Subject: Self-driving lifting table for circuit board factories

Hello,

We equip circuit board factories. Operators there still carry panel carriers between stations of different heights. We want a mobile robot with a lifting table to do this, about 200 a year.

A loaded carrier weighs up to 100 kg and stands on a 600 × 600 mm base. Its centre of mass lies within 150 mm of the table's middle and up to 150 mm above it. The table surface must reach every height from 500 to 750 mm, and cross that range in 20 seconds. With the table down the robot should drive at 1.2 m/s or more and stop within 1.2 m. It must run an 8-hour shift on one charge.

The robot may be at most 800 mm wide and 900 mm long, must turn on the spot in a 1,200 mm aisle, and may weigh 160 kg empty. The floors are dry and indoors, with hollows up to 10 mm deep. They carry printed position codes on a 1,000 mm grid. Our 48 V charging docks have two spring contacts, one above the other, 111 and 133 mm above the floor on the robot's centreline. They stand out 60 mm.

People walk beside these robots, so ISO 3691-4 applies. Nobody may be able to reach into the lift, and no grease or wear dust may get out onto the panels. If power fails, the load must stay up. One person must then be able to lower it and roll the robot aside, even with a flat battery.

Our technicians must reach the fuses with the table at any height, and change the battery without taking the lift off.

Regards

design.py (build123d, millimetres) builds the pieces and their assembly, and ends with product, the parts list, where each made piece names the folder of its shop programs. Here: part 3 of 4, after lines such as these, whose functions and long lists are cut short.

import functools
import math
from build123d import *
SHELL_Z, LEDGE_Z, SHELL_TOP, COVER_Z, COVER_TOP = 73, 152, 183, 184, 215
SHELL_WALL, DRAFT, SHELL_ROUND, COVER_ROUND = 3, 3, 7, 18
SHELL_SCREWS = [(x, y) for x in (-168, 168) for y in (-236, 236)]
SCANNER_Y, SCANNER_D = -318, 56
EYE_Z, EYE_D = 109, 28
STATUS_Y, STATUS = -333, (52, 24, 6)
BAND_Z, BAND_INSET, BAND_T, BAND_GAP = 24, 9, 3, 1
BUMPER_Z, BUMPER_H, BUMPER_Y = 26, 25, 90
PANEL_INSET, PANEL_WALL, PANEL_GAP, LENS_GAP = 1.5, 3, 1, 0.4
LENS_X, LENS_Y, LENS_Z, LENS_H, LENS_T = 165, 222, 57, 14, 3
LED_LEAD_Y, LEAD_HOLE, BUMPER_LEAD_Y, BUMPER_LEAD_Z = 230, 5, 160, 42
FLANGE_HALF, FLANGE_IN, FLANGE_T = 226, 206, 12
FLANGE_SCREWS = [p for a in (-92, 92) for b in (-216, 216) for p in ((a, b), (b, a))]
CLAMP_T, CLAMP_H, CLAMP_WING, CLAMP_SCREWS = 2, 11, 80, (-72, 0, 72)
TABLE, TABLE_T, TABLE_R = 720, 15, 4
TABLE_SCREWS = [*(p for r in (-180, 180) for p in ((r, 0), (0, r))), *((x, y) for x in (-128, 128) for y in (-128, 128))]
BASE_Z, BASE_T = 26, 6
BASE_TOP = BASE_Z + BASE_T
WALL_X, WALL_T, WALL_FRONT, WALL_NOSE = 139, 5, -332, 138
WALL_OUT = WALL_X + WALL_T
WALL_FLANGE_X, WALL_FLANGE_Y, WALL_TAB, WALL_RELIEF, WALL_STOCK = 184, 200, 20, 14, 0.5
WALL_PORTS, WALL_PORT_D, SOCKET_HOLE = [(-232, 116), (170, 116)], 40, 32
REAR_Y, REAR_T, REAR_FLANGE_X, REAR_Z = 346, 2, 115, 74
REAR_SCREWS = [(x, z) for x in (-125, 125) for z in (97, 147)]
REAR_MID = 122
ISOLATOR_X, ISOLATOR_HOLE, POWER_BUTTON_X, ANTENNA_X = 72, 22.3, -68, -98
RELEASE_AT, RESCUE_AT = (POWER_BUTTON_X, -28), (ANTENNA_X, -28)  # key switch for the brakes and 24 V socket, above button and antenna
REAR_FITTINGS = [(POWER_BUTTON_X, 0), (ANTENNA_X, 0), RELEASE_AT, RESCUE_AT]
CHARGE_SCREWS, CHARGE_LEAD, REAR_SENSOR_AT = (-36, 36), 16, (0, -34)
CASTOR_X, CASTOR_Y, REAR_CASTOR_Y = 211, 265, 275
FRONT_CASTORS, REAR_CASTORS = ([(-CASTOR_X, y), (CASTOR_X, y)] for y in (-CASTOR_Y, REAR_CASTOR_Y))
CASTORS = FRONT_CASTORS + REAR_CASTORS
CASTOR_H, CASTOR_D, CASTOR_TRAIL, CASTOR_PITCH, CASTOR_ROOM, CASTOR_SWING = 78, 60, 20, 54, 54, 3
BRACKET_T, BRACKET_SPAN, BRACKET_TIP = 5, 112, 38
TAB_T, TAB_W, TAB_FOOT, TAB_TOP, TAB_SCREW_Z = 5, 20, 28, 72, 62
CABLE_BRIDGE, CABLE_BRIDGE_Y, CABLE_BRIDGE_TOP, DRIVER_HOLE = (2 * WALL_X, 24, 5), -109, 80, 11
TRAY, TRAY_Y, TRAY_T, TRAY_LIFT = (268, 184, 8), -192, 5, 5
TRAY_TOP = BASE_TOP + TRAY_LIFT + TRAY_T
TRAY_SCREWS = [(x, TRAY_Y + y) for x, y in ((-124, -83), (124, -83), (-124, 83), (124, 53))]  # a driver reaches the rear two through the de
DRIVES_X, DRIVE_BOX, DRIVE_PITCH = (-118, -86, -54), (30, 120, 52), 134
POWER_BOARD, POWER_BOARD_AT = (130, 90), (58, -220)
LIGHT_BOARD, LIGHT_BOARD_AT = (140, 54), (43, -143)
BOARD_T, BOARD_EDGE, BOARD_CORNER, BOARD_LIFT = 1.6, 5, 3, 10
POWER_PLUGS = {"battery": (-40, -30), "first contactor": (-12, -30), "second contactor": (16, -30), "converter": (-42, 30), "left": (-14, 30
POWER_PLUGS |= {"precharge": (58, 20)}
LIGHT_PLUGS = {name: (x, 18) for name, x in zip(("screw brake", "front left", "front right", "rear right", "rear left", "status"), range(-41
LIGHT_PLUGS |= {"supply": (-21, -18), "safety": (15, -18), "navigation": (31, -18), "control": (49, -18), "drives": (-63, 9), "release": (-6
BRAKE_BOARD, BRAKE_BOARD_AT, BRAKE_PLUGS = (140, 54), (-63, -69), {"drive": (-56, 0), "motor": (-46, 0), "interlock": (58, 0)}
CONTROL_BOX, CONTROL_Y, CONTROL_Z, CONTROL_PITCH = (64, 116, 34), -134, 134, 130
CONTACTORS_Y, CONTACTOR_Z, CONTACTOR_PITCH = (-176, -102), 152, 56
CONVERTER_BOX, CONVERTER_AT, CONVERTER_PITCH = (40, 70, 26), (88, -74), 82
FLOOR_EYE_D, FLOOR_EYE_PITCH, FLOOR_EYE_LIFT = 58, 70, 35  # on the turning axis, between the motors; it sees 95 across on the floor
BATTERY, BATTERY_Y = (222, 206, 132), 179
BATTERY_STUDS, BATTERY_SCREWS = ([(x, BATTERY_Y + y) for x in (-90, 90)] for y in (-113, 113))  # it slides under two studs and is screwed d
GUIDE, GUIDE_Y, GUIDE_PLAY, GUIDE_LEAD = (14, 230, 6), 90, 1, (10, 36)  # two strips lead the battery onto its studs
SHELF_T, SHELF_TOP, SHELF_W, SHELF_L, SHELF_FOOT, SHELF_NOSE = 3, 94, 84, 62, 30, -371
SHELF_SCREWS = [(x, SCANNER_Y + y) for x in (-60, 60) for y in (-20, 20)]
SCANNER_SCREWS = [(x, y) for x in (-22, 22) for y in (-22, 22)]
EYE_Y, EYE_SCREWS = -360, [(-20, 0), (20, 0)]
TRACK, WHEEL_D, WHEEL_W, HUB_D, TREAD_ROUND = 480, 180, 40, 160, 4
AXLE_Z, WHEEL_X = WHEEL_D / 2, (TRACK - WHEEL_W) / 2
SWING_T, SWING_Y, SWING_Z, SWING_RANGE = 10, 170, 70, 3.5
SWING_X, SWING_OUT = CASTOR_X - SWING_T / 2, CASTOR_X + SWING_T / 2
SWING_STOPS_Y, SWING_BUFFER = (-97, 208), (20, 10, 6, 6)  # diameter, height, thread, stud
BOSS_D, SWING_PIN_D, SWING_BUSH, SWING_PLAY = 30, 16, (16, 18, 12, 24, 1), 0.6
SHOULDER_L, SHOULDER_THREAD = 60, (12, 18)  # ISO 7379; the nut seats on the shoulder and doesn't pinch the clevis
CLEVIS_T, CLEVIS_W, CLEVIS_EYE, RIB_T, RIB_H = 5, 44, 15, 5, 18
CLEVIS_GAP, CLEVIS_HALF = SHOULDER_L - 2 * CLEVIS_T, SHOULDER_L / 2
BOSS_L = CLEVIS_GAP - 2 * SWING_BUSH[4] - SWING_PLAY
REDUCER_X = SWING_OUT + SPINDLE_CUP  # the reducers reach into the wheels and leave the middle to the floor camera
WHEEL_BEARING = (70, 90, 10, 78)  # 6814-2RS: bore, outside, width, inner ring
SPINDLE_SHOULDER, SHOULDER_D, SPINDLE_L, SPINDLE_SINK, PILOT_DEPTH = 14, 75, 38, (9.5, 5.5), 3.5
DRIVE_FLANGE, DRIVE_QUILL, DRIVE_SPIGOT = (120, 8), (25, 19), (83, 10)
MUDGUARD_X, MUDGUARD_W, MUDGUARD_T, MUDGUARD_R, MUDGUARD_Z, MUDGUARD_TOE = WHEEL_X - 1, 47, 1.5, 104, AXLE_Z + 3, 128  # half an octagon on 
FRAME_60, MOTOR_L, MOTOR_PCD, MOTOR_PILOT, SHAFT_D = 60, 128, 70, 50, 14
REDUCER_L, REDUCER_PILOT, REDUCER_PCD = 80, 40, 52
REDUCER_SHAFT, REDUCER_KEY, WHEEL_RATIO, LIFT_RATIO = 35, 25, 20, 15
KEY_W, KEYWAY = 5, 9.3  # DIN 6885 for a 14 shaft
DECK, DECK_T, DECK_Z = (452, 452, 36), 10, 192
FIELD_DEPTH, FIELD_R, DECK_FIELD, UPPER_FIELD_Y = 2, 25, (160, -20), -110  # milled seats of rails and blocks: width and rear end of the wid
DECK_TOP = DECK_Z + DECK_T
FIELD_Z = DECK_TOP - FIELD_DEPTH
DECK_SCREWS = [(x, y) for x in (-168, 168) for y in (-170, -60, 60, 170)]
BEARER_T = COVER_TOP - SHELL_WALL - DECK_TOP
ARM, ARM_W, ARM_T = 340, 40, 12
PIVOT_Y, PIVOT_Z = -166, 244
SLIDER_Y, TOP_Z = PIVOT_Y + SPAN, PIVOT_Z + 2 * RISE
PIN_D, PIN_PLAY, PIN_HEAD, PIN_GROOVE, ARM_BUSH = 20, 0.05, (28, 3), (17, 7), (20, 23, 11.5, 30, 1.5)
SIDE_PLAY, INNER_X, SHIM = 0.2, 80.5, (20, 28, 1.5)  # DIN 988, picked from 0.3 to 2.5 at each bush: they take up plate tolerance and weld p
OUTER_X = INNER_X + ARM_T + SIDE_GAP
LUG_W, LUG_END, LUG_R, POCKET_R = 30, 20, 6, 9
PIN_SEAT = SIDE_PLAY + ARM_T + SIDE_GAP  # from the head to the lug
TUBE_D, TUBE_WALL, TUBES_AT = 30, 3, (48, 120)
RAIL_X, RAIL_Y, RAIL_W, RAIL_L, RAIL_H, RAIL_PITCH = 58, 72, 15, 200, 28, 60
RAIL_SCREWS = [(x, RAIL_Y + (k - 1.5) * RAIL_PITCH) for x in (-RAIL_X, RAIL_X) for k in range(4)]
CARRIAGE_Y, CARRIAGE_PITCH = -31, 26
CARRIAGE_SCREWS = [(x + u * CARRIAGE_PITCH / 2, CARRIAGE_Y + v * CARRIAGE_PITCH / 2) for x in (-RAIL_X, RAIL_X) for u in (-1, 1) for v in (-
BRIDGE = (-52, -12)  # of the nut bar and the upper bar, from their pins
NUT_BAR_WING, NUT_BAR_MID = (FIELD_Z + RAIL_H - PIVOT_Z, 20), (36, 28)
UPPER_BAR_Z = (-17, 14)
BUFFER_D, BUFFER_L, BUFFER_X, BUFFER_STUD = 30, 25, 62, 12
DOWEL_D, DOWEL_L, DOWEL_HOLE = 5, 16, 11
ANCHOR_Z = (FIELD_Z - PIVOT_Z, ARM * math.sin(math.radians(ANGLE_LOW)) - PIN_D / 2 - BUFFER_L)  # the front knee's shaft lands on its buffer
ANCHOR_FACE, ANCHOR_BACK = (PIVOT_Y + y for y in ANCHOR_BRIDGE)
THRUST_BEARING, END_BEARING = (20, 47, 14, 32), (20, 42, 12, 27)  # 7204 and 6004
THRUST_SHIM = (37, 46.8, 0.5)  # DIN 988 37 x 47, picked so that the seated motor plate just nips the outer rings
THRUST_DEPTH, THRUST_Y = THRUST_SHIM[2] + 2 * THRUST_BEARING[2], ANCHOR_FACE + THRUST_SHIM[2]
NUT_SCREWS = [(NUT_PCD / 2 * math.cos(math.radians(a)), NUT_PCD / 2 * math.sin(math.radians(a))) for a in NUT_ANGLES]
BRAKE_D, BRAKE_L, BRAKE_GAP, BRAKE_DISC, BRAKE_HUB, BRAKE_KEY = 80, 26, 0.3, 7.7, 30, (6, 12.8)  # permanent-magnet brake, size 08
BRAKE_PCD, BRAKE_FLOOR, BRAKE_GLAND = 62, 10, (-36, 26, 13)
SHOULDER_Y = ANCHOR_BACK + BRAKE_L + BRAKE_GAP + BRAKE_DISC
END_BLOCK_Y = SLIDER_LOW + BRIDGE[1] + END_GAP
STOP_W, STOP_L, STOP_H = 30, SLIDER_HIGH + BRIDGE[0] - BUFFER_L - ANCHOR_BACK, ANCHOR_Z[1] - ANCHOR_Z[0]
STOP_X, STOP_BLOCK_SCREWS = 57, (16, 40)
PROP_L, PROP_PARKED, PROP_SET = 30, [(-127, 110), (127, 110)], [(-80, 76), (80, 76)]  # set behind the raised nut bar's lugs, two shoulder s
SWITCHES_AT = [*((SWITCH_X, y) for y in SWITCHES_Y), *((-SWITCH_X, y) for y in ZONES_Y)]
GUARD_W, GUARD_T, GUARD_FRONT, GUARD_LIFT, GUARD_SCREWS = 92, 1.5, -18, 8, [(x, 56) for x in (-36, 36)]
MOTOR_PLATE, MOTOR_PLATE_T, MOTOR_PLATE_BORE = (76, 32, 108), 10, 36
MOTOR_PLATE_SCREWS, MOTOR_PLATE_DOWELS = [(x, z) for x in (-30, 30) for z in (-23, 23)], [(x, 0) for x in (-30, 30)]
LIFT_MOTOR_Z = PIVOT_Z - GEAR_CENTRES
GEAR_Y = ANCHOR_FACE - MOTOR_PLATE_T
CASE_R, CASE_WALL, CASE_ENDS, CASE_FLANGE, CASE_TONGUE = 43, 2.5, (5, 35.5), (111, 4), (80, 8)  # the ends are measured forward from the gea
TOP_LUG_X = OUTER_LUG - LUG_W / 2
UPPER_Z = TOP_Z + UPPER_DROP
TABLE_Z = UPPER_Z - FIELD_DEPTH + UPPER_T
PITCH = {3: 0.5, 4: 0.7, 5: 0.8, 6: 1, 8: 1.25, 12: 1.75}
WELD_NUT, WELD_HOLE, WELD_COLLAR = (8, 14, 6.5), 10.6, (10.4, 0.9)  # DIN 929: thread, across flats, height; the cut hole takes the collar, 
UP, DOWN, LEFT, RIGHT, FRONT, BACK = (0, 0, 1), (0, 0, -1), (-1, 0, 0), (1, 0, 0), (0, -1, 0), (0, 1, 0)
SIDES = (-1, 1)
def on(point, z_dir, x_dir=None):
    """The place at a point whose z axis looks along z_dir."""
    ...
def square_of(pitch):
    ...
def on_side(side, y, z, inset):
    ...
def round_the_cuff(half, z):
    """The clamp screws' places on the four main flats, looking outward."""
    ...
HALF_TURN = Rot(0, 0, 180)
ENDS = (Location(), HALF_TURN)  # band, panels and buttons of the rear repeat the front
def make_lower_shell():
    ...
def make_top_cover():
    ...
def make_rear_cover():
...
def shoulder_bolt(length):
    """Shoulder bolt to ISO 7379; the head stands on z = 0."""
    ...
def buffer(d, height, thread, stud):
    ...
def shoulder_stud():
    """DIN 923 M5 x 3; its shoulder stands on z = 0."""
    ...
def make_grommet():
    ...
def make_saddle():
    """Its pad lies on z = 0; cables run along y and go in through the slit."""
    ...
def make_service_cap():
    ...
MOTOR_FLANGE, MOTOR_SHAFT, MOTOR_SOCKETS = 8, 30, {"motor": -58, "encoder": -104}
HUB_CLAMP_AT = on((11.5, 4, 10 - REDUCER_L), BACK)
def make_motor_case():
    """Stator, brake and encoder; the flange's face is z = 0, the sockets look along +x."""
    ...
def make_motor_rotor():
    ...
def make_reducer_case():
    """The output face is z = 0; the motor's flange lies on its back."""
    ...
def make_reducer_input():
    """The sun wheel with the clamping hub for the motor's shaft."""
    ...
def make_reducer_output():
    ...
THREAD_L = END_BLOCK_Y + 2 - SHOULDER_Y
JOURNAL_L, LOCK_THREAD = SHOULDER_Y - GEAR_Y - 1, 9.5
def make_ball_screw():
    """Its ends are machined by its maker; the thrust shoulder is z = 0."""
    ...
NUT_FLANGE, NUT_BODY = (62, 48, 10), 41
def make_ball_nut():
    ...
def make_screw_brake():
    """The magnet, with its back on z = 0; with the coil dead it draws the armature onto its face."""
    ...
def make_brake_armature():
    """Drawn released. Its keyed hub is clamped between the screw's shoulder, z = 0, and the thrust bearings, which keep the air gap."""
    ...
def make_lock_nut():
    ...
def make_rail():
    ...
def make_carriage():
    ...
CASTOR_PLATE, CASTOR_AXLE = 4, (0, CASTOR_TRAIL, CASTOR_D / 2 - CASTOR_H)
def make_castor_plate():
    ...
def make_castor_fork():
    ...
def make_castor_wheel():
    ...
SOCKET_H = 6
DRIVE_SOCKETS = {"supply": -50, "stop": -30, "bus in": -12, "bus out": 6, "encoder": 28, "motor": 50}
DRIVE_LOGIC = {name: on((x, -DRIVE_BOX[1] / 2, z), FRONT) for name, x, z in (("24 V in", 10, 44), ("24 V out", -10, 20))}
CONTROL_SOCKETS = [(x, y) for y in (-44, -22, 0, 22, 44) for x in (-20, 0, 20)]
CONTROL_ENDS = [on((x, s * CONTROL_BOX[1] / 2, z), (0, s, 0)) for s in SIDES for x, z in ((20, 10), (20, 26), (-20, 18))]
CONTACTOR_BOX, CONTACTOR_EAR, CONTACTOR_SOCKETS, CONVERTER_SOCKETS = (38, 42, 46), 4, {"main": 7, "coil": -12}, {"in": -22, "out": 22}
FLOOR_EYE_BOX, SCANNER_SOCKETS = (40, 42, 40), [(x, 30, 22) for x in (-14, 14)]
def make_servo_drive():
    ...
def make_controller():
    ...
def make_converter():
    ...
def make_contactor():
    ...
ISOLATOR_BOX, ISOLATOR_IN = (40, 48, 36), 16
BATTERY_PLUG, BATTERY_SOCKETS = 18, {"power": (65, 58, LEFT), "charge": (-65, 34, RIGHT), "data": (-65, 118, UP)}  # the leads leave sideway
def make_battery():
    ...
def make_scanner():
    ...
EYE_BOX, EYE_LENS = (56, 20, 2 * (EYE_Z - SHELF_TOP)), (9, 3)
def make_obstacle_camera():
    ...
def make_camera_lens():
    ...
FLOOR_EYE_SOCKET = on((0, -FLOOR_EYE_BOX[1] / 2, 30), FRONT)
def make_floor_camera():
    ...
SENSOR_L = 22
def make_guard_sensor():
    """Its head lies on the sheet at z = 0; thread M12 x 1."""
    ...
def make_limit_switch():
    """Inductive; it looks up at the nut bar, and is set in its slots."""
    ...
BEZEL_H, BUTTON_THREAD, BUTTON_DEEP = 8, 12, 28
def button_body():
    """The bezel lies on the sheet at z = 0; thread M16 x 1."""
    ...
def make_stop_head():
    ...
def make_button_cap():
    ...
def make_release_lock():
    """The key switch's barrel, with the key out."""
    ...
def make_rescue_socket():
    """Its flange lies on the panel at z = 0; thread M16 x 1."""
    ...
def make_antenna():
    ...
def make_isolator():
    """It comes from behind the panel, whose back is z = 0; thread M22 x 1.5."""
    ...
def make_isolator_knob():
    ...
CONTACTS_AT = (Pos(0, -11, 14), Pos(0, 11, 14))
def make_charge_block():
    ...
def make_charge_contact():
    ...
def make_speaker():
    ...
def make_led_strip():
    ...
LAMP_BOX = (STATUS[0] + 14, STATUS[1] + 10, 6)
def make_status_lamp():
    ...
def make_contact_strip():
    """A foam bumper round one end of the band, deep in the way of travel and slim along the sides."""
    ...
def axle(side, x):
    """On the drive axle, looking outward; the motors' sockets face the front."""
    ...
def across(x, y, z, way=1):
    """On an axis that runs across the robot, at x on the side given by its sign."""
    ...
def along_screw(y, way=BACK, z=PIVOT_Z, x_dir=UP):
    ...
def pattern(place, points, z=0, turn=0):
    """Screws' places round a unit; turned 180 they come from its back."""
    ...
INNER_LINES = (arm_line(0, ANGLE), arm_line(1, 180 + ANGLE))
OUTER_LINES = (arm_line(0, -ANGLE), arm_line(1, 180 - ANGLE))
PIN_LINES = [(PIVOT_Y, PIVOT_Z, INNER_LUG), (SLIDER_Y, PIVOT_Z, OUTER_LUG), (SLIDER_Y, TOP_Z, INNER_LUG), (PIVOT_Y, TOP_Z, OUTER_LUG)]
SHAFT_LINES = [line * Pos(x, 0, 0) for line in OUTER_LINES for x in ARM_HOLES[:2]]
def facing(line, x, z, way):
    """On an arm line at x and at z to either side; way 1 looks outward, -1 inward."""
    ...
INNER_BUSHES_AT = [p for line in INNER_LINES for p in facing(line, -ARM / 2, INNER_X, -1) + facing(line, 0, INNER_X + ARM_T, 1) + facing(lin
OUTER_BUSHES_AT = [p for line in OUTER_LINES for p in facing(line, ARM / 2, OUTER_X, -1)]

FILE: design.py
ANCHOR_AT, NUT_BAR_AT, UPPER_BAR_AT = Pos(0, PIVOT_Y, PIVOT_Z), Pos(0, SLIDER_Y, PIVOT_Z), Pos(0, SLIDER_Y, TOP_Z)
SCREW_AT, NUT_AT = along_screw(SHOULDER_Y), along_screw(SLIDER_Y + BRIDGE[1], x_dir=RIGHT)
LIFT_REDUCER_AT = along_screw(ANCHOR_FACE, FRONT, LIFT_MOTOR_Z, DOWN)
LIFT_MOTOR_AT = along_screw(ANCHOR_FACE + REDUCER_L, FRONT, LIFT_MOTOR_Z, LEFT)
WHEEL_REDUCERS_AT = [axle(s, REDUCER_X) for s in SIDES]
MOTORS_AT = {"left": axle(-1, REDUCER_X - REDUCER_L), "right": axle(1, REDUCER_X - REDUCER_L), "lift": LIFT_MOTOR_AT}
MOTOR_PLATE_AT = along_screw(ANCHOR_FACE, FRONT, x_dir=RIGHT)
GEARS_AT = (along_screw(GEAR_Y, FRONT), along_screw(GEAR_Y, FRONT, LIFT_MOTOR_Z, DOWN))
BRAKE_AT = along_screw(ANCHOR_BACK, x_dir=RIGHT)
REAR_AT = on((0, REAR_Y, REAR_MID), BACK, RIGHT)
REAR_FACE = REAR_AT * Pos(0, 0, REAR_T)
CONTROLLERS_AT = [on((s * WALL_OUT, CONTROL_Y, CONTROL_Z), (s, 0, 0), (0, 0, -s)) for s in SIDES]
CONTACTORS_AT = [on((WALL_X, y, CONTACTOR_Z), LEFT, DOWN) for y in CONTACTORS_Y]
BUTTONS_AT = [*(end * RESET_PLACE for end in ENDS), REAR_FACE * Pos(POWER_BUTTON_X, 0, 0)]
PANEL_NUTS_AT = [place * Pos(0, 0, -BAND_T - hollow - 3) for place, hollow in ((STOP_PLACE, 0.6), (RESET_PLACE, 0.05))]
SENSORS_AT = [*(HALF_TURN * place for place in FLANK_SENSORS), REAR_FACE * Pos(*REAR_SENSOR_AT)]
BAND_SCREWS_AT = band_screws(BAND_INSET) + [HALF_TURN * p for pair in zip(post_screws(1, BAND_INSET), band_screws(BAND_INSET)[1::2]) for p in pair]
DOOR_SCREWS_AT = [HALF_TURN * p for p in post_screws(-1, BAND_INSET)]
UPSIDE_DOWN = Rot(0, 180, 0)
LIGHTS_AT = [end * Pos(0, 0, LENS_Z + LENS_H / 2) * turn for end in ENDS for turn in (UPSIDE_DOWN, Location())]
CUFFS_Z = (COVER_TOP + FLANGE_T / 2, TABLE_Z - FLANGE_T / 2)
BOARD_Z = TRAY_TOP + BOARD_LIFT
FLOOR_EYE_AT = Pos(0, 0, BASE_TOP + FLOOR_EYE_LIFT)
ANCHOR_TOP = Pos(0, PIVOT_Y, PIVOT_Z + ANCHOR_Z[1])
GUARD_AT = ANCHOR_TOP * Pos(0, 0, GUARD_LIFT)
GUIDES_AT = [Pos(s * (BATTERY[0] / 2 + GUIDE_PLAY), GUIDE_Y, BASE_TOP + GUIDE[2] * (s < 0)) * Rot(0, 180 * (s < 0), 0) for s in SIDES]
RIBS_AT = [on((s * WALL_OUT, SWING_Y + s * RIB_T / 2, BASE_TOP), (0, -s, 0), (s, 0, 0)) for s in SIDES]
CONVERTER_PLACE = Pos(*CONVERTER_AT, BASE_TOP) * Rot(0, 0, 90)
SADDLES_AT = {  # they carry the long runs, so that no plug bears a cable's weight
    "Left wall-1": [on((-WALL_X, y, z), RIGHT, UP) for y, z in ((135, 146), (75, 146), (-80, 169), (-80, 122))],
    "Right wall-1": [on((WALL_X, y, z), LEFT, UP) for y, z in ((135, 146), (75, 146), (-95, 118), (-180, 118))],
    "Cable bridge-1": [on((x, CABLE_BRIDGE_Y, CABLE_BRIDGE_TOP), UP, BACK) for x in (-75, -10, 25)],
    "Deck-1": [
        *(on((x, y, DECK_Z), DOWN, RIGHT) for x, ys in ((-197, (-50, 30, 130)), (197, (-50, 30, 130)), (-80, (-90, 30, 150)), (-114, (-180,)), (114, (-180,))) for y in ys),
        *(on((x, y, DECK_Z), DOWN, BACK) for y, xs in ((212, (-165, -95, 35, 165)), (-213, (-182, -126, -70, 55, 126, 182))) for x in xs),
        *(on((s * 122, y, DECK_TOP), UP, RIGHT) for s in SIDES for y in (-30, 60)),
    ],
}

# ---- Where the cables end; each place looks the way its cable leaves
PLUG_H = 6
POWER = {name: Pos(*POWER_BOARD_AT) * Pos(*at, BOARD_Z + BOARD_T + PLUG_H) for name, at in POWER_PLUGS.items()}
LIGHTS = {name: Pos(*LIGHT_BOARD_AT) * Pos(*at, BOARD_Z + BOARD_T + PLUG_H) for name, at in LIGHT_PLUGS.items()}
BRAKING = {name: Pos(*BRAKE_BOARD_AT) * Pos(*at, BASE_TOP + BOARD_LIFT + BOARD_T + PLUG_H) for name, at in BRAKE_PLUGS.items()}
DRIVES_AT = {axis: Pos(x, TRAY_Y, TRAY_TOP) for axis, x in zip(("left", "lift", "right"), DRIVES_X)}
DRIVE_LEADS = {name: Pos(0, y, DRIVE_BOX[2]) for name, y in DRIVE_SOCKETS.items()} | DRIVE_LOGIC
DRIVES = {axis: {name: at * socket * Pos(0, 0, SOCKET_H) for name, socket in DRIVE_LEADS.items()} for axis, at in DRIVES_AT.items()}
MOTORS = {axis: {name: at * on((FRAME_60 / 2 + 8, 0, z), RIGHT) for name, z in MOTOR_SOCKETS.items()} for axis, at in MOTORS_AT.items()}
SAFETY, NAVIGATION = ([at * Pos(*socket, CONTROL_BOX[2] + SOCKET_H) for socket in CONTROL_SOCKETS] for at in CONTROLLERS_AT)
SAFETY_ENDS = [CONTROLLERS_AT[0] * socket * Pos(0, 0, SOCKET_H) for socket in CONTROL_ENDS]
CONTACTORS = [{name: at * Pos(x, 0, CONTACTOR_BOX[2] + SOCKET_H) for name, x in CONTACTOR_SOCKETS.items()} for at in CONTACTORS_AT]
CONVERTER = {name: CONVERTER_PLACE * Pos(0, y, CONVERTER_BOX[2] + SOCKET_H) for name, y in CONVERTER_SOCKETS.items()}
PACK = {name: on((x, BATTERY_Y + (BATTERY[1] + BATTERY_PLUG) / 2, BASE_TOP + z), way) * Pos(0, 0, BATTERY_PLUG / 2) for name, (x, z, way) in BATTERY_SOCKETS.items()}
ISOLATOR_LEADS = [on((ISOLATOR_X + s * ISOLATOR_BOX[0] / 2, REAR_Y - 22, REAR_MID + ISOLATOR_IN), (s, 0, 0)) for s in SIDES]
SCANNER_LEADS = [Pos(0, SCANNER_Y + SOCKET_H, SHELF_TOP) * on(at, BACK) for at in SCANNER_SOCKETS]
STOP_LEADS, BUTTON_LEADS = ([at * on((0, 0, -BUTTON_DEEP), DOWN) for at in places] for places in ([end * STOP_PLACE for end in ENDS], BUTTONS_AT))
SPEAKER_LEADS = [end * SPEAKER_PLACE * on((0, 0, -5), DOWN) for end in ENDS]
STRIP_LEADS = [end * on_side(s, LED_LEAD_Y, LENS_Z + LENS_H / 2, BAND_INSET) * UPSIDE_DOWN for end in ENDS for s in SIDES]
BUMPER_LEADS = [on_side(-1, y, BUMPER_LEAD_Z, BAND_INSET) * UPSIDE_DOWN for y in (BUMPER_LEAD_Y, -BUMPER_LEAD_Y)]
SWITCH_LEADS = [on((x, y - 29, DECK_TOP + 4), FRONT) for x, y in SWITCHES_AT]
CHARGE_BLOCK_LEAD, ANTENNA_LEAD = REAR_FACE * UPSIDE_DOWN, REAR_FACE * on((ANTENNA_X, 0, -BUTTON_THREAD), DOWN)
RELEASE_LEADS = [REAR_FACE * Pos(*RELEASE_AT) * on((x, 0, -BUTTON_DEEP), DOWN) for x in (-3, 3)]
RESCUE_LEAD = REAR_FACE * on((*RESCUE_AT, -BUTTON_THREAD), DOWN)
EYE_LEAD, FLOOR_EYE_LEAD = on((EYE_BOX[0] / 2, EYE_Y, EYE_Z), RIGHT), FLOOR_EYE_AT * FLOOR_EYE_SOCKET * Pos(0, 0, SOCKET_H)
STATUS_LEAD = on((0, STATUS_Y + LAMP_BOX[1] / 2, COVER_TOP - SHELL_WALL - LAMP_BOX[2] / 2 - 1), BACK)
BRAKE_LEAD = BRAKE_AT * on(BRAKE_GLAND, BACK)
SENSOR_LEADS = [at * on((0, 0, -SENSOR_L), DOWN) for at in SENSORS_AT]
DOOR_LEADS, CORNER_LEADS = ([HALF_TURN * place * UPSIDE_DOWN for place in door_links(way)] for way in SIDES)


def copies(part, places):
    return [(place if isinstance(place, Location) else Pos(*place)) * part for place in places]


def level(points, z, way=UP, dy=0):
    return [on((x, y + dy, z), way) for x, y in points]


if __name__ == "__main__":
    assembly = Compound(children=[
        # frame
        Pos(0, 0, BASE_Z) * make_base_plate(),  # Base plate-1

        Location() * make_left_wall(),  # Left wall-1
        Location() * make_right_wall(),  # Right wall-1
        *copies(make_castor_bracket(), [Pos(x, y, CASTOR_H) * Rot(0, 0, 180 * (x < 0)) for x, y in FRONT_CASTORS]),  # Castor bracket
        *copies(make_battery_guide(), GUIDES_AT),  # Battery guide
        *copies(make_band_bracket(), band_screws(BAND_IN + 0.05) + [HALF_TURN * p for p in band_screws(BAND_IN + 0.05)[1::2]]),  # Band bracket
        *copies(make_door_post(), [HALF_TURN * door_post(s, BAND_IN + TAB_T + 0.2) for s in SIDES]),  # Door post
        Pos(0, CABLE_BRIDGE_Y, CABLE_BRIDGE_TOP - CABLE_BRIDGE[2]) * make_cable_bridge(),  # Cable bridge-1
        *copies(make_weld_nut(), [(x + u, y + v, CASTOR_H + BRACKET_T) for x, y in FRONT_CASTORS for u, v in square_of(CASTOR_PITCH)]),  # Castor nut
        *copies(make_weld_nut(), level(DECK_SCREWS, DECK_Z + WALL_STOCK - WALL_T, DOWN)),  # Deck nut
        *copies(make_grommet(), [across(s * (WALL_X + WALL_T / 2), y, z) for s in SIDES for y, z in WALL_PORTS]),  # Grommet
        *copies(make_saddle(), [at for places in SADDLES_AT.values() for at in places]),  # Cable saddle
        *copies(make_castor_plate(), [(x, y, CASTOR_H) for x, y in CASTORS]),  # Castor plate
        *copies(make_castor_fork(), [(x, y, CASTOR_H) for x, y in CASTORS]),  # Castor fork
        *copies(make_castor_wheel(), [(x, y, CASTOR_H) for x, y in CASTORS]),  # Castor wheel
        *copies(screw("button", 8, 16), [p for x, y in CASTORS for p in pattern(Pos(x, y, CASTOR_H), square_of(CASTOR_PITCH), -CASTOR_PLATE, 180)]),  # Castor screw
        # drive units, left then right
        *copies(make_clevis(), [(s * CASTOR_X, SWING_Y, BASE_TOP) for s in SIDES]),  # Clevis
        *copies(make_clevis_rib(), RIBS_AT),  # Clevis rib
        *copies(shoulder_bolt(SHOULDER_L), [across(s * (CASTOR_X + CLEVIS_HALF), SWING_Y, SWING_Z) for s in SIDES]),  # Swing pin
        *copies(ring(13, 24, 2.5), [across(s * (CASTOR_X - CLEVIS_HALF), SWING_Y, SWING_Z, -1) for s in SIDES]),  # Swing washer
        *copies(hex_nut(12, 18, 10.8, 3.6), [across(s * (CASTOR_X - CLEVIS_HALF - 2.5), SWING_Y, SWING_Z, -1) for s in SIDES]),  # Swing nut
        *copies(make_swing_arm(), [on((x, SWING_Y, SWING_Z), RIGHT, BACK) for x in (-SWING_OUT, SWING_X)]),  # Swing arm
        *copies(make_swing_boss(), [across(s * (CASTOR_X - BOSS_L / 2), SWING_Y, SWING_Z) for s in SIDES]),  # Swing boss
        *copies(bush(SWING_BUSH), [across(s * (CASTOR_X + way * BOSS_L / 2), SWING_Y, SWING_Z, way) for s in SIDES for way in SIDES]),  # Swing bush
        *copies(make_castor_seat(), level(REAR_CASTORS, CASTOR_H)),  # Castor seat
        *copies(buffer(*SWING_BUFFER), level(SWING_STOPS, BASE_TOP)),  # Swing buffer
        *copies(make_spindle(), [axle(s, SWING_OUT) for s in SIDES]),  # Spindle
        *copies(screw("button", 8, 20), [p for s in SIDES for p in pattern(axle(s, SWING_X), SPINDLE_SCREWS, 0, 180)]),  # Spindle screw
        *copies(make_reducer_case(), WHEEL_REDUCERS_AT),  # Wheel reducer
        *copies(make_reducer_input(), WHEEL_REDUCERS_AT),  # Wheel reducer input
        *copies(make_reducer_output(), WHEEL_REDUCERS_AT),  # Wheel reducer output
        *copies(screw("socket", 5, 20), [p for s in SIDES for p in pattern(axle(s, SWING_OUT), REDUCER_SCREWS, SPINDLE_L - SPINDLE_SINK[1])]),  # Reducer screw
        *copies(make_motor_case(), MOTORS_AT.values()),  # Motor
        *copies(make_motor_rotor(), MOTORS_AT.values()),  # Motor rotor
        *copies(screw("socket", 4, 12), [at * HUB_CLAMP_AT for at in (*WHEEL_REDUCERS_AT, LIFT_REDUCER_AT)]),  # Hub clamp screw
        *copies(screw("socket", 5, 16), [p for at in MOTORS_AT.values() for p in pattern(at, MOTOR_SCREWS, -MOTOR_FLANGE, 180)]),  # Motor screw
        *copies(inner_ring(WHEEL_BEARING), [axle(s, WHEEL_X + HUB_SEAT + k * WHEEL_BEARING[2]) for s in SIDES for k in (0, 1)]),  # Wheel bearing inner
        *copies(outer_ring(WHEEL_BEARING), [axle(s, WHEEL_X + HUB_SEAT + k * WHEEL_BEARING[2]) for s in SIDES for k in (0, 1)]),  # Wheel bearing outer
        *copies(make_snap_ring(), [axle(s, WHEEL_X + HUB_SEAT + 2 * WHEEL_BEARING[2] + 0.05) for s in SIDES]),  # Wheel circlip
        *copies(make_wheel_hub(), [axle(s, WHEEL_X) for s in SIDES]),  # Wheel hub
        *copies(make_tread(), [axle(s, WHEEL_X) for s in SIDES]),  # Tread
        *copies(key(KEY_W, REDUCER_KEY), [at * REDUCER_KEY_AT for at in (*WHEEL_REDUCERS_AT, LIFT_REDUCER_AT)]),  # Reducer key
        *copies(make_drive_flange(), [axle(s, WHEEL_X + WHEEL_W) for s in SIDES]),  # Drive flange
        *copies(screw("socket", 6, 20), [p for s in SIDES for p in pattern(axle(s, WHEEL_X + WHEEL_W), HUB_SCREWS, DRIVE_FLANGE[1])]),  # Hub screw
        Location() * make_left_mudguard(),  # Left mudguard-1
        Location() * make_right_mudguard(),  # Right mudguard-1
        *copies(screw("button", 5, 8), level(MUDGUARD_BOLTS, BASE_TOP + MUDGUARD_T)),  # Mudguard screw
        # electrics
        *copies(ring(5.3, 10, TRAY_LIFT), level(TRAY_SCREWS, BASE_TOP)),  # Tray spacer
        Pos(0, 0, TRAY_TOP - TRAY_T) * make_tray(),  # Tray-1
        *copies(screw("socket", 5, 16), level(TRAY_SCREWS, TRAY_TOP)),  # Tray screw
        *copies(make_servo_drive(), DRIVES_AT.values()),  # Servo drive
        *copies(shoulder_stud(), level(DRIVE_STUDS, TRAY_TOP)),  # Drive stud
        *copies(screw("socket", 4, 8), level(DRIVE_SCREWS, TRAY_TOP + 3)),  # Drive screw
        *copies(standoff(3, 5.5, BOARD_LIFT, 6), level(BOARD_POSTS, TRAY_TOP) + level(BRAKE_POSTS, BASE_TOP)),  # Board post
        Pos(*POWER_BOARD_AT, BOARD_Z) * make_power_board(),  # Power board-1
        Pos(*LIGHT_BOARD_AT, BOARD_Z) * make_light_board(),  # Light board-1
        Pos(*BRAKE_BOARD_AT, BASE_TOP + BOARD_LIFT) * make_brake_board(),  # Brake board-1
        *copies(screw("socket", 3, 6), level(BOARD_POSTS, BOARD_Z + BOARD_T) + level(BRAKE_POSTS, BASE_TOP + BOARD_LIFT + BOARD_T)),  # Board screw
        CONTROLLERS_AT[0] * make_controller(),  # Safety controller-1
        CONTROLLERS_AT[1] * make_controller(),  # Navigation controller-1
        *copies(screw("socket", 4, 8), [across(s * (WALL_OUT + 3), y, z) for s in SIDES for y, z in CONTROL_SCREWS]),  # Controller screw
        *copies(make_contactor(), CONTACTORS_AT),  # Contactor
        *copies(screw("socket", 4, 8), [across(WALL_X - CONTACTOR_EAR, y, z, -1) for y, z in CONTACTOR_SCREWS]),  # Contactor screw
        CONVERTER_PLACE * make_converter(),  # Converter-1
        *copies(standoff(4, 7, FLOOR_EYE_LIFT, 6), level(FLOOR_EYE_SCREWS, BASE_TOP)),  # Camera post
        FLOOR_EYE_AT * make_floor_camera(),  # Floor camera-1
        *copies(screw("socket", 4, 8), level(CONVERTER_SCREWS, BASE_TOP + 3) + level(FLOOR_EYE_SCREWS, BASE_TOP + FLOOR_EYE_LIFT + 3)),  # Floor screw
        *copies(shoulder_stud(), level(BATTERY_STUDS, BASE_TOP)),  # Battery stud
        Pos(0, BATTERY_Y, BASE_TOP) * make_battery(),  # Battery-1
        *copies(screw("socket", 6, 10), level(BATTERY_SCREWS, BASE_TOP + 3)),  # Battery screw
        Location() * make_sensor_shelf(),  # Sensor shelf-1
        *copies(screw("socket", 5, 10), level(SHELF_SCREWS, BASE_TOP + SHELF_T)),  # Shelf screw
        Pos(0, SCANNER_Y, SHELF_TOP) * make_scanner(),  # Scanner-1
        Pos(0, EYE_Y, SHELF_TOP) * make_obstacle_camera(),  # Obstacle camera-1
        on((0, EYE_Y - EYE_BOX[1] / 2, EYE_Z), FRONT) * make_camera_lens(),  # Camera lens-1
        *copies(screw("socket", 4, 8), level(SCANNER_SCREWS, SHELF_TOP - SHELF_T, DOWN, SCANNER_Y) + level(EYE_SCREWS, SHELF_TOP - SHELF_T, DOWN, EYE_Y)),  # Sensor screw
        REAR_AT * make_rear_panel(),  # Rear panel-1
        *copies(screw("button", 5, 8), [on((x, REAR_Y + REAR_T, z), BACK) for x, z in REAR_SCREWS]),  # Rear screw
        REAR_AT * Pos(ISOLATOR_X, 0, 0) * make_isolator(),  # Isolator-1
        REAR_FACE * Pos(ISOLATOR_X, 0, 0) * hex_nut(22, 27, 4),  # Isolator nut-1
        REAR_AT * Pos(ISOLATOR_X, 0, 10) * make_isolator_knob(),  # Isolator knob-1
        REAR_AT * Pos(ISOLATOR_X, 0, 21) * screw("button", 3, 8),  # Knob screw-1
        REAR_FACE * make_charge_block(),  # Charge block-1
        REAR_FACE * CONTACTS_AT[0] * make_charge_contact(),  # Plus contact-1
        REAR_FACE * CONTACTS_AT[1] * make_charge_contact(),  # Minus contact-1
        *copies(screw("socket", 4, 8), pattern(REAR_AT, [(x, 0) for x in CHARGE_SCREWS], 0, 180)),  # Charge screw
        REAR_FACE * Pos(ANTENNA_X, 0, 0) * make_antenna(),  # Antenna-1
        REAR_FACE * Pos(*RELEASE_AT) * button_body(),  # Release switch-1
        REAR_FACE * Pos(*RELEASE_AT) * make_release_lock(),  # Release lock-1
        REAR_FACE * Pos(*RESCUE_AT) * make_rescue_socket(),  # Rescue socket-1
        *copies(button_body(), [end * STOP_PLACE for end in ENDS]),  # Stop button
        *copies(make_stop_head(), [end * STOP_PLACE for end in ENDS]),  # Stop head
        *copies(button_body(), BUTTONS_AT),  # Push button
        *copies(make_button_cap(), BUTTONS_AT),  # Button cap
        *copies(hex_nut(16, 19, 3), [end * p for end in ENDS for p in PANEL_NUTS_AT] + pattern(REAR_AT, REAR_FITTINGS, -3)),  # Panel nut
        *copies(make_guard_sensor(), SENSORS_AT),  # Guard sensor
        *copies(hex_nut(12, 17, 3), [at * Pos(0, 0, -sheet - 3) for at, sheet in zip(SENSORS_AT, (BAND_T, BAND_T, REAR_T))]),  # Sensor nut
        # lift drive
        Pos(0, 0, DECK_Z) * make_deck(),  # Deck-1
        *copies(screw("socket", 8, 25), level(DECK_SCREWS, DECK_TOP)),  # Deck screw
        *copies(make_dowel(), level(DECK_DOWELS, DECK_Z)),  # Deck dowel
        *copies(make_rail(), [Pos(s * RAIL_X, RAIL_Y, z) * turn for z, turn in ((FIELD_Z, Location()), (UPPER_Z, UPSIDE_DOWN)) for s in SIDES]),  # Rail
        *copies(make_carriage(), [Pos(s * RAIL_X, SLIDER_Y + CARRIAGE_Y, z) * turn for z, turn in ((FIELD_Z, Location()), (UPPER_Z, UPSIDE_DOWN)) for s in SIDES]),  # Carriage
        *copies(screw("socket", 4, 16), level(RAIL_SCREWS, FIELD_Z + 9.7) + level(RAIL_SCREWS, UPPER_Z - 9.7, DOWN)),  # Rail screw
        ANCHOR_AT * make_anchor_bar(),  # Anchor bar-1
        *copies(screw("socket", 8, 25), level(ANCHOR_BOLTS, DECK_Z, DOWN)),  # Anchor screw
        SCREW_AT * make_ball_screw(),  # Ball screw-1
        NUT_AT * make_ball_nut(),  # Ball nut-1
        NUT_BAR_AT * make_nut_bar(),  # Nut bar-1
        *copies(screw("socket", 6, 20), pattern(NUT_AT, NUT_SCREWS, NUT_FLANGE[2])),  # Nut screw
        *copies(screw("socket", 4, 40), level(CARRIAGE_SCREWS, PIVOT_Z + NUT_BAR_WING[1], UP, SLIDER_Y)),  # Nut bar screw
        BRAKE_AT * make_screw_brake(),  # Screw brake-1
        along_screw(SHOULDER_Y, FRONT) * make_brake_armature(),  # Brake armature-1
        SCREW_AT * BRAKE_KEY_AT * key(BRAKE_KEY[0], BRAKE_KEY_L),  # Brake key-1
        *copies(screw("socket", 5, 20), pattern(BRAKE_AT, BRAKE_SCREWS, BRAKE_FLOOR)),  # Magnet screw
        *copies(inner_ring(THRUST_BEARING), [along_screw(THRUST_Y + k * THRUST_BEARING[2]) for k in (1, 0)]),  # Thrust bearing inner
        *copies(outer_ring(THRUST_BEARING), [along_screw(THRUST_Y + k * THRUST_BEARING[2]) for k in (1, 0)]),  # Thrust bearing outer
        along_screw(THRUST_Y, FRONT) * make_lock_nut(),  # Lock nut-1
        along_screw(ANCHOR_FACE) * ring(*THRUST_SHIM),  # Thrust shim-1
        MOTOR_PLATE_AT * make_motor_plate(),  # Motor plate-1
        *copies(make_dowel(), pattern(MOTOR_PLATE_AT, MOTOR_PLATE_DOWELS, 1 - DOWEL_HOLE)),  # Plate dowel
        *copies(screw("button", 6, 20), pattern(MOTOR_PLATE_AT, MOTOR_PLATE_SCREWS, MOTOR_PLATE_T)),  # Plate screw
        LIFT_REDUCER_AT * make_reducer_case(),  # Lift reducer-1
        LIFT_REDUCER_AT * make_reducer_input(),  # Lift reducer input-1
        LIFT_REDUCER_AT * make_reducer_output(),  # Lift reducer output-1
        *copies(screw("button", 5, 16), pattern(LIFT_REDUCER_AT, REDUCER_SCREWS, MOTOR_PLATE_T)),  # Lift reducer screw
        SCREW_AT * SCREW_KEY_AT * key(KEY_W, GEAR_KEY),  # Gear key-1
        *copies(make_gear(), GEARS_AT),  # Gear
        *copies(set_screw(5, 6), [at * GEAR_SCREW_AT for at in GEARS_AT]),  # Gear screw
        *copies(ring(4.3, 8, GUARD_LIFT), pattern(ANCHOR_TOP, GUARD_SCREWS)),  # Guard spacer
        GUARD_AT * make_gear_guard(),  # Gear guard-1
        *copies(screw("button", 4, 16), pattern(GUARD_AT, GUARD_SCREWS, GUARD_T)),  # Guard screw
        Pos(0, GEAR_Y, LIFT_MOTOR_Z) * make_gear_case(),  # Gear case-1
        *copies(screw("button", 4, 10), level(CASE_BOLTS, DECK_Z - CASE_FLANGE[1], DOWN)),  # Case screw
        Pos(0, END_BLOCK_Y, FIELD_Z) * make_end_block(),  # End block-1
        SCREW_AT * Pos(0, 0, THREAD_L) * inner_ring(END_BEARING),  # End bearing inner-1
        SCREW_AT * Pos(0, 0, THREAD_L) * outer_ring(END_BEARING),  # End bearing outer-1
        SCREW_AT * Pos(0, 0, THREAD_L + END_BEARING[2] + 0.05) * circlip(END_BEARING[0]),  # End circlip-1
        *copies(make_stop_block(), [(s * STOP_X, ANCHOR_BACK, FIELD_Z) for s in SIDES]),  # Stop block
        *copies(screw("socket", 6, 20), level(BLOCK_BOLTS, DECK_Z, DOWN)),  # Block screw
        *copies(buffer(BUFFER_D, BUFFER_L, 8, BUFFER_STUD), [ANCHOR_TOP * Pos(s * BUFFER_X, 0) for s in SIDES] + [on((s * STOP_X, ANCHOR_BACK + STOP_L, PIVOT_Z), BACK) for s in SIDES]),  # Buffer
        *copies(make_limit_switch(), level(SWITCHES_AT[:2], DECK_TOP)),  # Limit switch
        *copies(make_limit_switch(), level(SWITCHES_AT[2:], DECK_TOP)),  # Height switch
        *copies(screw("socket", 3, 12), level(SWITCH_BOLTS, DECK_TOP + 7)),  # Switch screw
        *copies(shoulder_bolt(PROP_L), level(PROP_PARKED, DECK_TOP + PROP_L)),  # Prop screw
        # scissor, lower stage then upper
        *copies(make_inner_arm(), [line * Pos(0, 0, z) for line in INNER_LINES for z in (-INNER_X - ARM_T, INNER_X)]),  # Inner arm
        *copies(make_cross_tube(), [line * Pos(x, 0, 0) for line in INNER_LINES for x in TUBES_AT]),  # Cross tube
        *copies(bush(ARM_BUSH), INNER_BUSHES_AT),  # Inner bush
        *copies(make_outer_arm(), [line * Pos(0, 0, z) for line in OUTER_LINES for z in (-OUTER_X - ARM_T, OUTER_X)]),  # Outer arm
        *copies(bush(ARM_BUSH), OUTER_BUSHES_AT),  # Outer bush
        *copies(ring(*SHIM), [at * Pos(0, 0, ARM_BUSH[4]) for at in INNER_BUSHES_AT + OUTER_BUSHES_AT]),  # Shim
        *copies(make_cross_shaft(), SHAFT_LINES),  # Cross shaft
        *copies(ring(8.4, 24, 2), [p for line in SHAFT_LINES for p in facing(line, 0, OUTER_X + ARM_T, 1)]),  # Shaft washer
        *copies(screw("button", 8, 16), [p for line in SHAFT_LINES for p in facing(line, 0, OUTER_X + ARM_T + 2, 1)]),  # Shaft screw
        *copies(make_pivot_pin(), [across(s * (half + PIN_SEAT), y, z) for y, z, half in PIN_LINES for s in SIDES]),  # Pivot pin
        *copies(set_screw(6, 8), [on((s * (half - LUG_W / 2), y + math.copysign(PIN_GROOVE[0] / 2 + 8, y), z), (0, y, 0)) for y, z, half in PIN_LINES for s in SIDES]),  # Pin screw
        UPPER_BAR_AT * make_upper_bar(),  # Upper bar-1
        *copies(screw("socket", 4, 35), level(CARRIAGE_SCREWS, TOP_Z + UPPER_BAR_Z[0], DOWN, SLIDER_Y)),  # Upper bar screw
        *copies(make_top_lug(), [(s * TOP_LUG_X, PIVOT_Y, TOP_Z) for s in SIDES]),  # Top lug
        Pos(0, 0, UPPER_Z - FIELD_DEPTH) * make_upper_plate(),  # Upper plate-1
        *copies(screw("sunk", 8, 25), level(TOP_LUG_BOLTS, TABLE_Z)),  # Lug screw
        # covers, front then rear
        Location() * make_band(),  # Band-1
        HALF_TURN * make_button_band(),  # Button band-1
        HALF_TURN * make_speaker_band(),  # Speaker band-1
        HALF_TURN * make_battery_door(),  # Battery door-1
        *copies(screw("button", 5, 8), BAND_SCREWS_AT),  # Band screw
        *copies(screw("button", 5, 8), DOOR_SCREWS_AT),  # Door screw
        Pos(0, 0, BUMPER_Z) * make_contact_strip(),  # Contact strip-1
        HALF_TURN * Pos(0, 0, BUMPER_Z) * rear_section(make_contact_strip(), -1),  # Right contact strip-1
        HALF_TURN * Pos(0, 0, BUMPER_Z) * rear_section(make_contact_strip(), 1),  # Left contact strip-1
        HALF_TURN * Pos(0, 0, BUMPER_Z) * rear_section(make_contact_strip(), 0),  # Door contact strip-1
        *copies(make_button_panel(), ENDS),  # Button panel
        *copies(make_speaker_panel(), ENDS),  # Speaker panel
        Location() * make_front_cover(),  # Front cover-1
        *copies(ring(3.2, 6, BAND_INSET - PANEL_IN), [end * p for end in ENDS for s in SIDES for p in panel_screws(s, BAND_INSET)] + cover_screws(BAND_INSET)),  # Panel spacer

        *copies(screw("button", 3, 12), [end * p for end in ENDS for s in SIDES for p in panel_screws(s, PANEL_INSET)]),  # Panel screw
        *copies(screw("button", 3, 12), cover_screws(PANEL_INSET)),  # Cover screw
        *copies(make_led_strip(), LIGHTS_AT),  # Light strip
        *copies(make_light_lens(), LIGHTS_AT),  # Light lens
        *copies(make_speaker(), [end * SPEAKER_PLACE for end in ENDS]),  # Speaker
        Location() * make_lower_shell(),  # Lower shell-1
        *copies(ring(5.3, 15, 1.2), level(SHELL_SCREWS, SHELL_TOP)),  # Shell washer
        *copies(screw("button", 5, 10), level(SHELL_SCREWS, SHELL_TOP + 1.2)),  # Shell screw
        *copies(make_cover_bearer(), BEARERS_AT),  # Cover bearer
        *copies(screw("sunk", 6, 20), level(BEARER_BOLTS, DECK_TOP + BEARER_T)),  # Bearer screw
        CAP_PLACE * make_service_cap(),  # Service cap-1
        *copies(standoff(4, 8, BEARER_T, 8), level(FLANGE_SCREWS, DECK_TOP)),  # Cover post
        Location() * make_top_cover(),  # Top cover-1
        Location() * make_rear_cover(),  # Rear cover-1
        Pos(0, STATUS_Y, COVER_TOP - SHELL_WALL) * make_status_lamp(),  # Status lamp-1
        Pos(0, STATUS_Y, COVER_TOP - SHELL_WALL) * make_status_lens(),  # Status lens-1
        *copies(make_bellows_flange(), [Pos(0, 0, COVER_TOP), Pos(0, 0, TABLE_Z) * UPSIDE_DOWN]),  # Bellows flange
        *copies(screw("sunk", 4, 20), level(FLANGE_SCREWS, COVER_TOP + FLANGE_T) + level(FLANGE_SCREWS, TABLE_Z - FLANGE_T, DOWN)),  # Flange screw
        Pos(0, 0, COVER_TOP) * make_bellows(),  # Bellows-1
        *copies(make_clamp_strip(), [Rot(0, 0, turn) * on((0, -CUFF_HALF, z), FRONT, RIGHT) for z in CUFFS_Z for turn in (0, 90, 180, 270)]),  # Clamp strip
        *copies(screw("button", 4, 10), [p for z in CUFFS_Z for p in round_the_cuff(CUFF_HALF + CLAMP_T, z)]),  # Clamp screw
        Pos(0, 0, TABLE_Z) * make_table(),  # Table-1
        *copies(screw("sunk", 8, 25), level(TABLE_SCREWS, TABLE_Z + TABLE_T)),  # Table screw
    ])

    # ============================================================ product
    def n(piece, *numbers):
        """Names of copies: n("Rail", 1, 2)."""
        return [f"{piece}-{k}" for k in numbers or [1]]

    def run(piece, count, batch=0):
        """The batch-th run of count copies."""
        return n(piece, *range(batch * count + 1, (batch + 1) * count + 1))

    def made(name, material, finish, **more):
        return {name: {"folder": name.lower().replace(" ", "_"), "material": material, "finish": finish, **more}}

    def unit(bought, material, finish, grams, threads=(), **more):
        return {"bought": bought, "material": material, "finish": finish, "grams": grams, **({"threads": list(threads)} if threads else {}), **more}

    def thread(d, z0, z1, points=((0, 0),), male=False, pitch=None):
        return [{"male": male, "d": d, "pitch": pitch or PITCH[d], "from": [x, y, z0], "to": [x, y, z1]} for x, y in points]

    def put(names, way=UP, travel=60, **more):
        return {"put": names, "from": list(way), "travel": travel, **more}

    def each(names, places, travel=20):
        """Copies that each come along their own z axis."""
        return [put([name], tuple(Plane(place).z_dir), travel) for name, place in zip(names, places)]

    def group(name, steps, way=UP, travel=60):
        return [{"group": name, "steps": steps}, put(["@" + name], way, travel)]

    def hinge(name, parent, child, at, axis=RIGHT, **more):
        return {"name": name, "type": "hinge", "on": parent, "moves": child, "at": list(at), "axis": list(axis), **more}

    STEEL, ARM_STEEL, PIN_STEEL, SHEET, ALLOY, HARD_ALLOY, SOFT_ALLOY = "mild steel S235", "structural steel S355", "alloy steel 42CrMo4", "steel DC01", "aluminium 6061-T6", "aluminium 7075-T6", "aluminium 5052-H32"
    ORANGE, BLACK, GREY, ZINC = "#f4661f paint", "#131316 paint", "dark grey paint", "zinc steel"
    MOTOR = "servo motor 60 frame, 48 V 400 W 10 A, 3000 rpm, 1.27 N m, with 24 V spring brake of 2 N m and multi-turn encoder"
    WHEEL_REDUCER = f"planetary reducer 60 frame, {WHEEL_RATIO}:1, 44 N m, sealed, clamping input hub, shaft 14 x {REDUCER_SHAFT}"
    LIFT_REDUCER = f"planetary reducer 60 frame, {LIFT_RATIO}:1, 44 N m, sealed, clamping input hub, shaft 14 x {REDUCER_SHAFT}"
    BALL_SCREW, GUIDE = "ball screw and nut 25 x 5, ends machined, 16.9 kN", "profile rail and carriage 15, standard, 200 long, 11.4 kN"
    CASTOR = "low swivel castor, electrically conductive, top plate 72 x 72, 60 x 28 polyurethane, 120 kg"
    BRAKE = "permanent-magnet power-off brake, high-torque size 08, 15 N m, 24 V 18 W, 80 across, with keyed hub, bore 20"
    BUMPER = "foam safety bumper with contact strip, 34 x 25, switches within 4 mm, self-adhesive"
    STOP_BUTTON, PUSH_BUTTON = "mushroom emergency stop switch, low head 30, for a 16 hole, 2 NC, 24 V 1 A", "push button 16 mm, momentary, lit 24 V"
    RELEASE = "key switch 16 mm, 3 positions, spring return to the middle, where the key comes out, 24 V 3 A"
    ISOLATOR, CHARGER, CAMERA = "battery isolator switch 60 V 100 A, 2-pole", "charging contact block 60 V 50 A, 2-pole", "obstacle depth camera, USB 5 V 2.5 W"
    reducer_threads = thread(5, 0, -10, REDUCER_SCREWS) + thread(5, -REDUCER_L, 10 - REDUCER_L, MOTOR_SCREWS)
    hub_thread = [{"male": False, "d": 4, "pitch": PITCH[4], "from": list((HUB_CLAMP_AT * Pos(0, 0, -5)).position), "to": list((HUB_CLAMP_AT * Pos(0, 0, -14)).position)}]
    button_thread = thread(16, 0, -BUTTON_THREAD, male=True, pitch=1)
    # Screws in metal, set screws and studs go in with medium thread-locker; the swing nuts lock themselves.
    fasteners = {
        "ISO4762 M3x6": ["Board screw"], "ISO4762 M3x12": ["Switch screw"],
        "ISO4762 M4x8": ["Drive screw", "Controller screw", "Contactor screw", "Floor screw", "Sensor screw", "Charge screw"],
        "ISO4762 M4x12": ["Hub clamp screw"], "ISO4762 M4x16": ["Rail screw"], "ISO4762 M4x35": ["Upper bar screw"], "ISO4762 M4x40": ["Nut bar screw"],
        "ISO4762 M5x10": ["Shelf screw"], "ISO4762 M5x16": ["Motor screw", "Tray screw"], "ISO4762 M5x20": ["Reducer screw", "Magnet screw"],
        "ISO4762 M6x10": ["Battery screw"], "ISO4762 M6x20": ["Hub screw", "Nut screw", "Block screw"],
        "ISO4762 M8x25": ["Deck screw", "Anchor screw"],
        "ISO7380 M3x8": ["Knob screw"], "ISO7380 M4x10": ["Case screw"], "ISO7380 M4x16": ["Guard screw"],
        "ISO7380 M5x8": ["Rear screw", "Mudguard screw"], "ISO7380 M5x10": ["Shell screw"], "ISO7380 M5x16": ["Lift reducer screw"],
        "ISO7380 M6x20": ["Plate screw"], "ISO7380 M8x16": ["Castor screw", "Shaft screw"], "ISO7380 M8x20": ["Spindle screw"],
        "ISO10642 M4x20": ["Flange screw"], "ISO10642 M6x20": ["Bearer screw"], "ISO10642 M8x25": ["Lug screw"], "ISO4026 M5x6": ["Gear screw"], "ISO4026 M6x8": ["Pin screw"],
        f"ISO2338 {DOWEL_D}x{DOWEL_L}": ["Deck dowel", "Plate dowel"], "ISO7040 M12": ["Swing nut"], "ISO7089 M12": ["Swing washer"],
        "BEARING 6004": ["End bearing inner", "End bearing outer"],
    }
    pieces = {
        **made("Base plate", STEEL, GREY), **made("Left wall", STEEL, GREY), **made("Right wall", STEEL, GREY),
        **made("Castor bracket", STEEL, GREY), **made("Band bracket", STEEL, GREY), **made("Battery guide", STEEL, GREY), **made("Deck", STEEL, GREY),
        **made("Tray", SOFT_ALLOY, "aluminium"), **made("Sensor shelf", SOFT_ALLOY, "black anodised aluminium"), **made("Rear panel", SHEET, BLACK),
        **made("Power board", "FR4", "green"), **made("Light board", "FR4", "green"), **made("Brake board", "FR4", "green"),
        **made("Door post", STEEL, GREY), **made("Cable bridge", STEEL, GREY), **made("Left mudguard", SHEET, ZINC), **made("Right mudguard", SHEET, ZINC),
        **made("Clevis", ARM_STEEL, GREY), **made("Clevis rib", STEEL, GREY),
        **made("Swing arm", STEEL, ZINC), **made("Swing boss", STEEL, ZINC), **made("Castor seat", STEEL, ZINC),
        **made("Spindle", "steel C45", "blackened steel"), **made("Wheel hub", ALLOY, "aluminium"), **made("Tread", "rubber NBR", "dark grey rubber"), **made("Drive flange", "steel C45", "blackened steel"),
        **made("Anchor bar", HARD_ALLOY, "aluminium"), **made("Nut bar", "steel C45", "blackened steel"), **made("Upper bar", ALLOY, "aluminium"), **made("Top lug", ALLOY, "aluminium"),
        **made("Gear", "steel C45", "blackened steel"), **made("Gear guard", SHEET, ZINC), **made("Gear case", "PA12", "grey plastic"), **made("Cover bearer", ALLOY, "aluminium"),
        **made("End block", ALLOY, "aluminium"), **made("Stop block", ALLOY, "aluminium"), **made("Motor plate", ARM_STEEL, ZINC),
        **made("Inner arm", ARM_STEEL, GREY), **made("Outer arm", ARM_STEEL, GREY), **made("Cross tube", STEEL, GREY),
        **made("Cross shaft", "hardened shaft steel", "bright steel"), **made("Pivot pin", PIN_STEEL, "bright steel"), **made("Upper plate", STEEL, GREY),
        **made("Band", SHEET, BLACK), **made("Button band", SHEET, BLACK), **made("Speaker band", SHEET, BLACK), **made("Battery door", SHEET, BLACK),
        **made("Button panel", "ABS", "#131316 plastic"), **made("Speaker panel", "ABS", "#131316 plastic"),
        **made("Light lens", "acrylic", "#f4f4ff plastic"), **made("Status lens", "acrylic", "#fff4dc plastic"),
        **made("Lower shell", "ABS", ORANGE), **made("Front cover", "ABS", ORANGE), **made("Top cover", "ABS", ORANGE), **made("Rear cover", "ABS", ORANGE),
        **made("Bellows flange", ALLOY, "aluminium"), **made("Clamp strip", SOFT_ALLOY, BLACK), **made("Table", "static-dissipative phenolic laminate", "#dc7426 plastic"),
        **{name: {"bought": bought} for bought, names in fasteners.items() for name in names},
        **{name: {"bought": bought, "finish": "blackened steel"} for name, bought in (("Band screw", "ISO7380 M5x8"), ("Door screw", "ISO7380 M5x8"), ("Panel screw", "ISO7380 M3x12"), ("Clamp screw", "ISO7380 M4x10"), ("Table screw", "ISO10642 M8x25"))},
        "Cover screw": {"bought": "ISO7380 M3x12", "finish": ORANGE},
        "Bellows": unit("lift table bellows, pleated PU-coated polyester fabric on PVC frames, octagon 460, 18 folds, 220 to 622 long", "fabric", "#1d1d21 plastic", 1300, flexible=True),
        "Motor": unit(MOTOR, "aluminium", "black paint", 1350), "Motor rotor": unit(MOTOR, "steel", "bright steel", 400),
        "Wheel reducer": unit(WHEEL_REDUCER, "steel", "grey steel", 700, reducer_threads),
        "Wheel reducer input": unit(WHEEL_REDUCER, "steel", "bright steel", 110, hub_thread), "Wheel reducer output": unit(WHEEL_REDUCER, "steel", "bright steel", 360),
        "Lift reducer": unit(LIFT_REDUCER, "steel", "grey steel", 700, reducer_threads),
        "Lift reducer input": unit(LIFT_REDUCER, "steel", "bright steel", 110, hub_thread), "Lift reducer output": unit(LIFT_REDUCER, "steel", "bright steel", 360),
        "Ball screw": unit(BALL_SCREW, "bearing steel", "bright steel", 1180, thread(20, -JOURNAL_L - 1, LOCK_THREAD - JOURNAL_L + 1, male=True, pitch=1)),
        "Ball nut": unit(BALL_SCREW, "bearing steel", "grey steel", 368),
        "Lock nut": unit("bearing lock nut KM4, M20 x 1, self-locking", "steel", "blackened steel", 19, thread(20, 0, 6, pitch=1)),
        **{f"Wheel bearing {part}": unit("deep groove ball bearing 6814 2RS, 70 x 90 x 10", "bearing steel", "bright steel", grams) for part, grams in (("inner", 60), ("outer", 75))},
        **{name: unit("hexagon weld nut DIN 929 M8", "mild steel", GREY, 5, thread(8, -WELD_COLLAR[1], WELD_NUT[2])) for name in ("Castor nut", "Deck nut")},
        **{name: unit("shoulder screw DIN 923 M5 x 3", "steel", ZINC, 4, thread(5, 0, -7, male=True)) for name in ("Battery stud", "Drive stud")},
        "Shell washer": unit("large washer ISO 7093 M5 x 15", "steel", ZINC, 1.5), "Shim": unit("shim ring 20 x 28 x 1.5, steel, DIN 988", "steel", "bright steel", 3.5),
        "Thrust bearing inner": unit("angular contact ball bearing 7204 B 2RS, 20 x 47 x 14", "bearing steel", "bright steel", 45),
        "Thrust bearing outer": unit("angular contact ball bearing 7204 B 2RS, 20 x 47 x 14", "bearing steel", "bright steel", 65),
        "Thrust shim": unit("shim ring 37 x 47 x 0.5, steel, DIN 988", "steel", "bright steel", 2.5),
        "Rail": unit(GUIDE, "bearing steel", "ground steel", 290), "Carriage": unit(GUIDE, "bearing steel", "ground steel", 180, thread(4, RAIL_H, RAIL_H - 5, square_of(CARRIAGE_PITCH))),
        "Castor plate": unit(CASTOR, "zinc steel", ZINC, 230), "Castor fork": unit(CASTOR, "zinc steel", ZINC, 200), "Castor wheel": unit(CASTOR, "polyurethane", "dark grey plastic", 160),
        "Swing bush": unit("flanged composite bush 16 x 18 x 12, flange 24", "steel with bronze and PTFE lining", "bronze", 6),
        "Inner bush": unit("flanged composite bush 20 x 23 x 11.5, flange 30", "steel with bronze and PTFE lining", "bronze", 12),
        "Outer bush": unit("flanged composite bush 20 x 23 x 11.5, flange 30", "steel with bronze and PTFE lining", "bronze", 12),
        "Swing pin": unit("shoulder bolt ISO 7379, shoulder 16 x 60, thread M12 x 18", "alloy steel 12.9", "blackened steel", 140, thread(12, -SHOULDER_L, -SHOULDER_L - SHOULDER_THREAD[1], male=True, pitch=1.75)),
        "Prop screw": unit("shoulder bolt ISO 7379, shoulder 16 x 30, thread M12 x 18", "alloy steel 12.9", "blackened steel", 95, thread(12, -PROP_L, -PROP_L - SHOULDER_THREAD[1], male=True)),
        "End circlip": unit("shaft circlip DIN 471 20 x 1.2", "spring steel", "blackened steel", 1.3, flexible=True),
        "Wheel circlip": unit("shaft snap ring SW 70 x 1.5, flat wire", "spring steel", "blackened steel", 7, flexible=True),
        "Reducer key": unit("parallel key DIN 6885 A 5 x 5 x 25", "steel C45", "bright steel", 5), "Gear key": unit("parallel key DIN 6885 A 5 x 5 x 20", "steel C45", "bright steel", 4),
        "Brake key": unit("parallel key DIN 6885 A 6 x 6 x 20", "steel C45", "bright steel", 5), "Shaft washer": unit("large washer ISO 7093 M8 x 24", "steel", ZINC, 6),
        "Buffer": unit("polyurethane buffer 30 x 25, 92 Shore A, with stud M8 x 12", "polyurethane", "black rubber", 32, thread(8, 0, -BUFFER_STUD, male=True)),
        "Swing buffer": unit("polyurethane buffer 20 x 10, 92 Shore A, with stud M6 x 6", "polyurethane", "black rubber", 7, thread(SWING_BUFFER[2], 0, -SWING_BUFFER[3], male=True)),
        "Grommet": unit("rubber grommet for a 40 hole in 5 mm plate", "rubber", "black rubber", 3), "Service cap": unit("hole plug for a 19 hole", "PA6", ORANGE, 1),
        "Cable saddle": unit("self-adhesive wire saddle, 20 x 19", "PA6", "white plastic", 1),
        "Tray spacer": unit("spacer sleeve M5 x 5", "aluminium", "aluminium", 1), "Panel spacer": unit("spacer sleeve M3 x 4.5", "aluminium", "aluminium", 0.3),
        "Guard spacer": unit("spacer sleeve M4 x 8", "aluminium", "aluminium", 0.8),
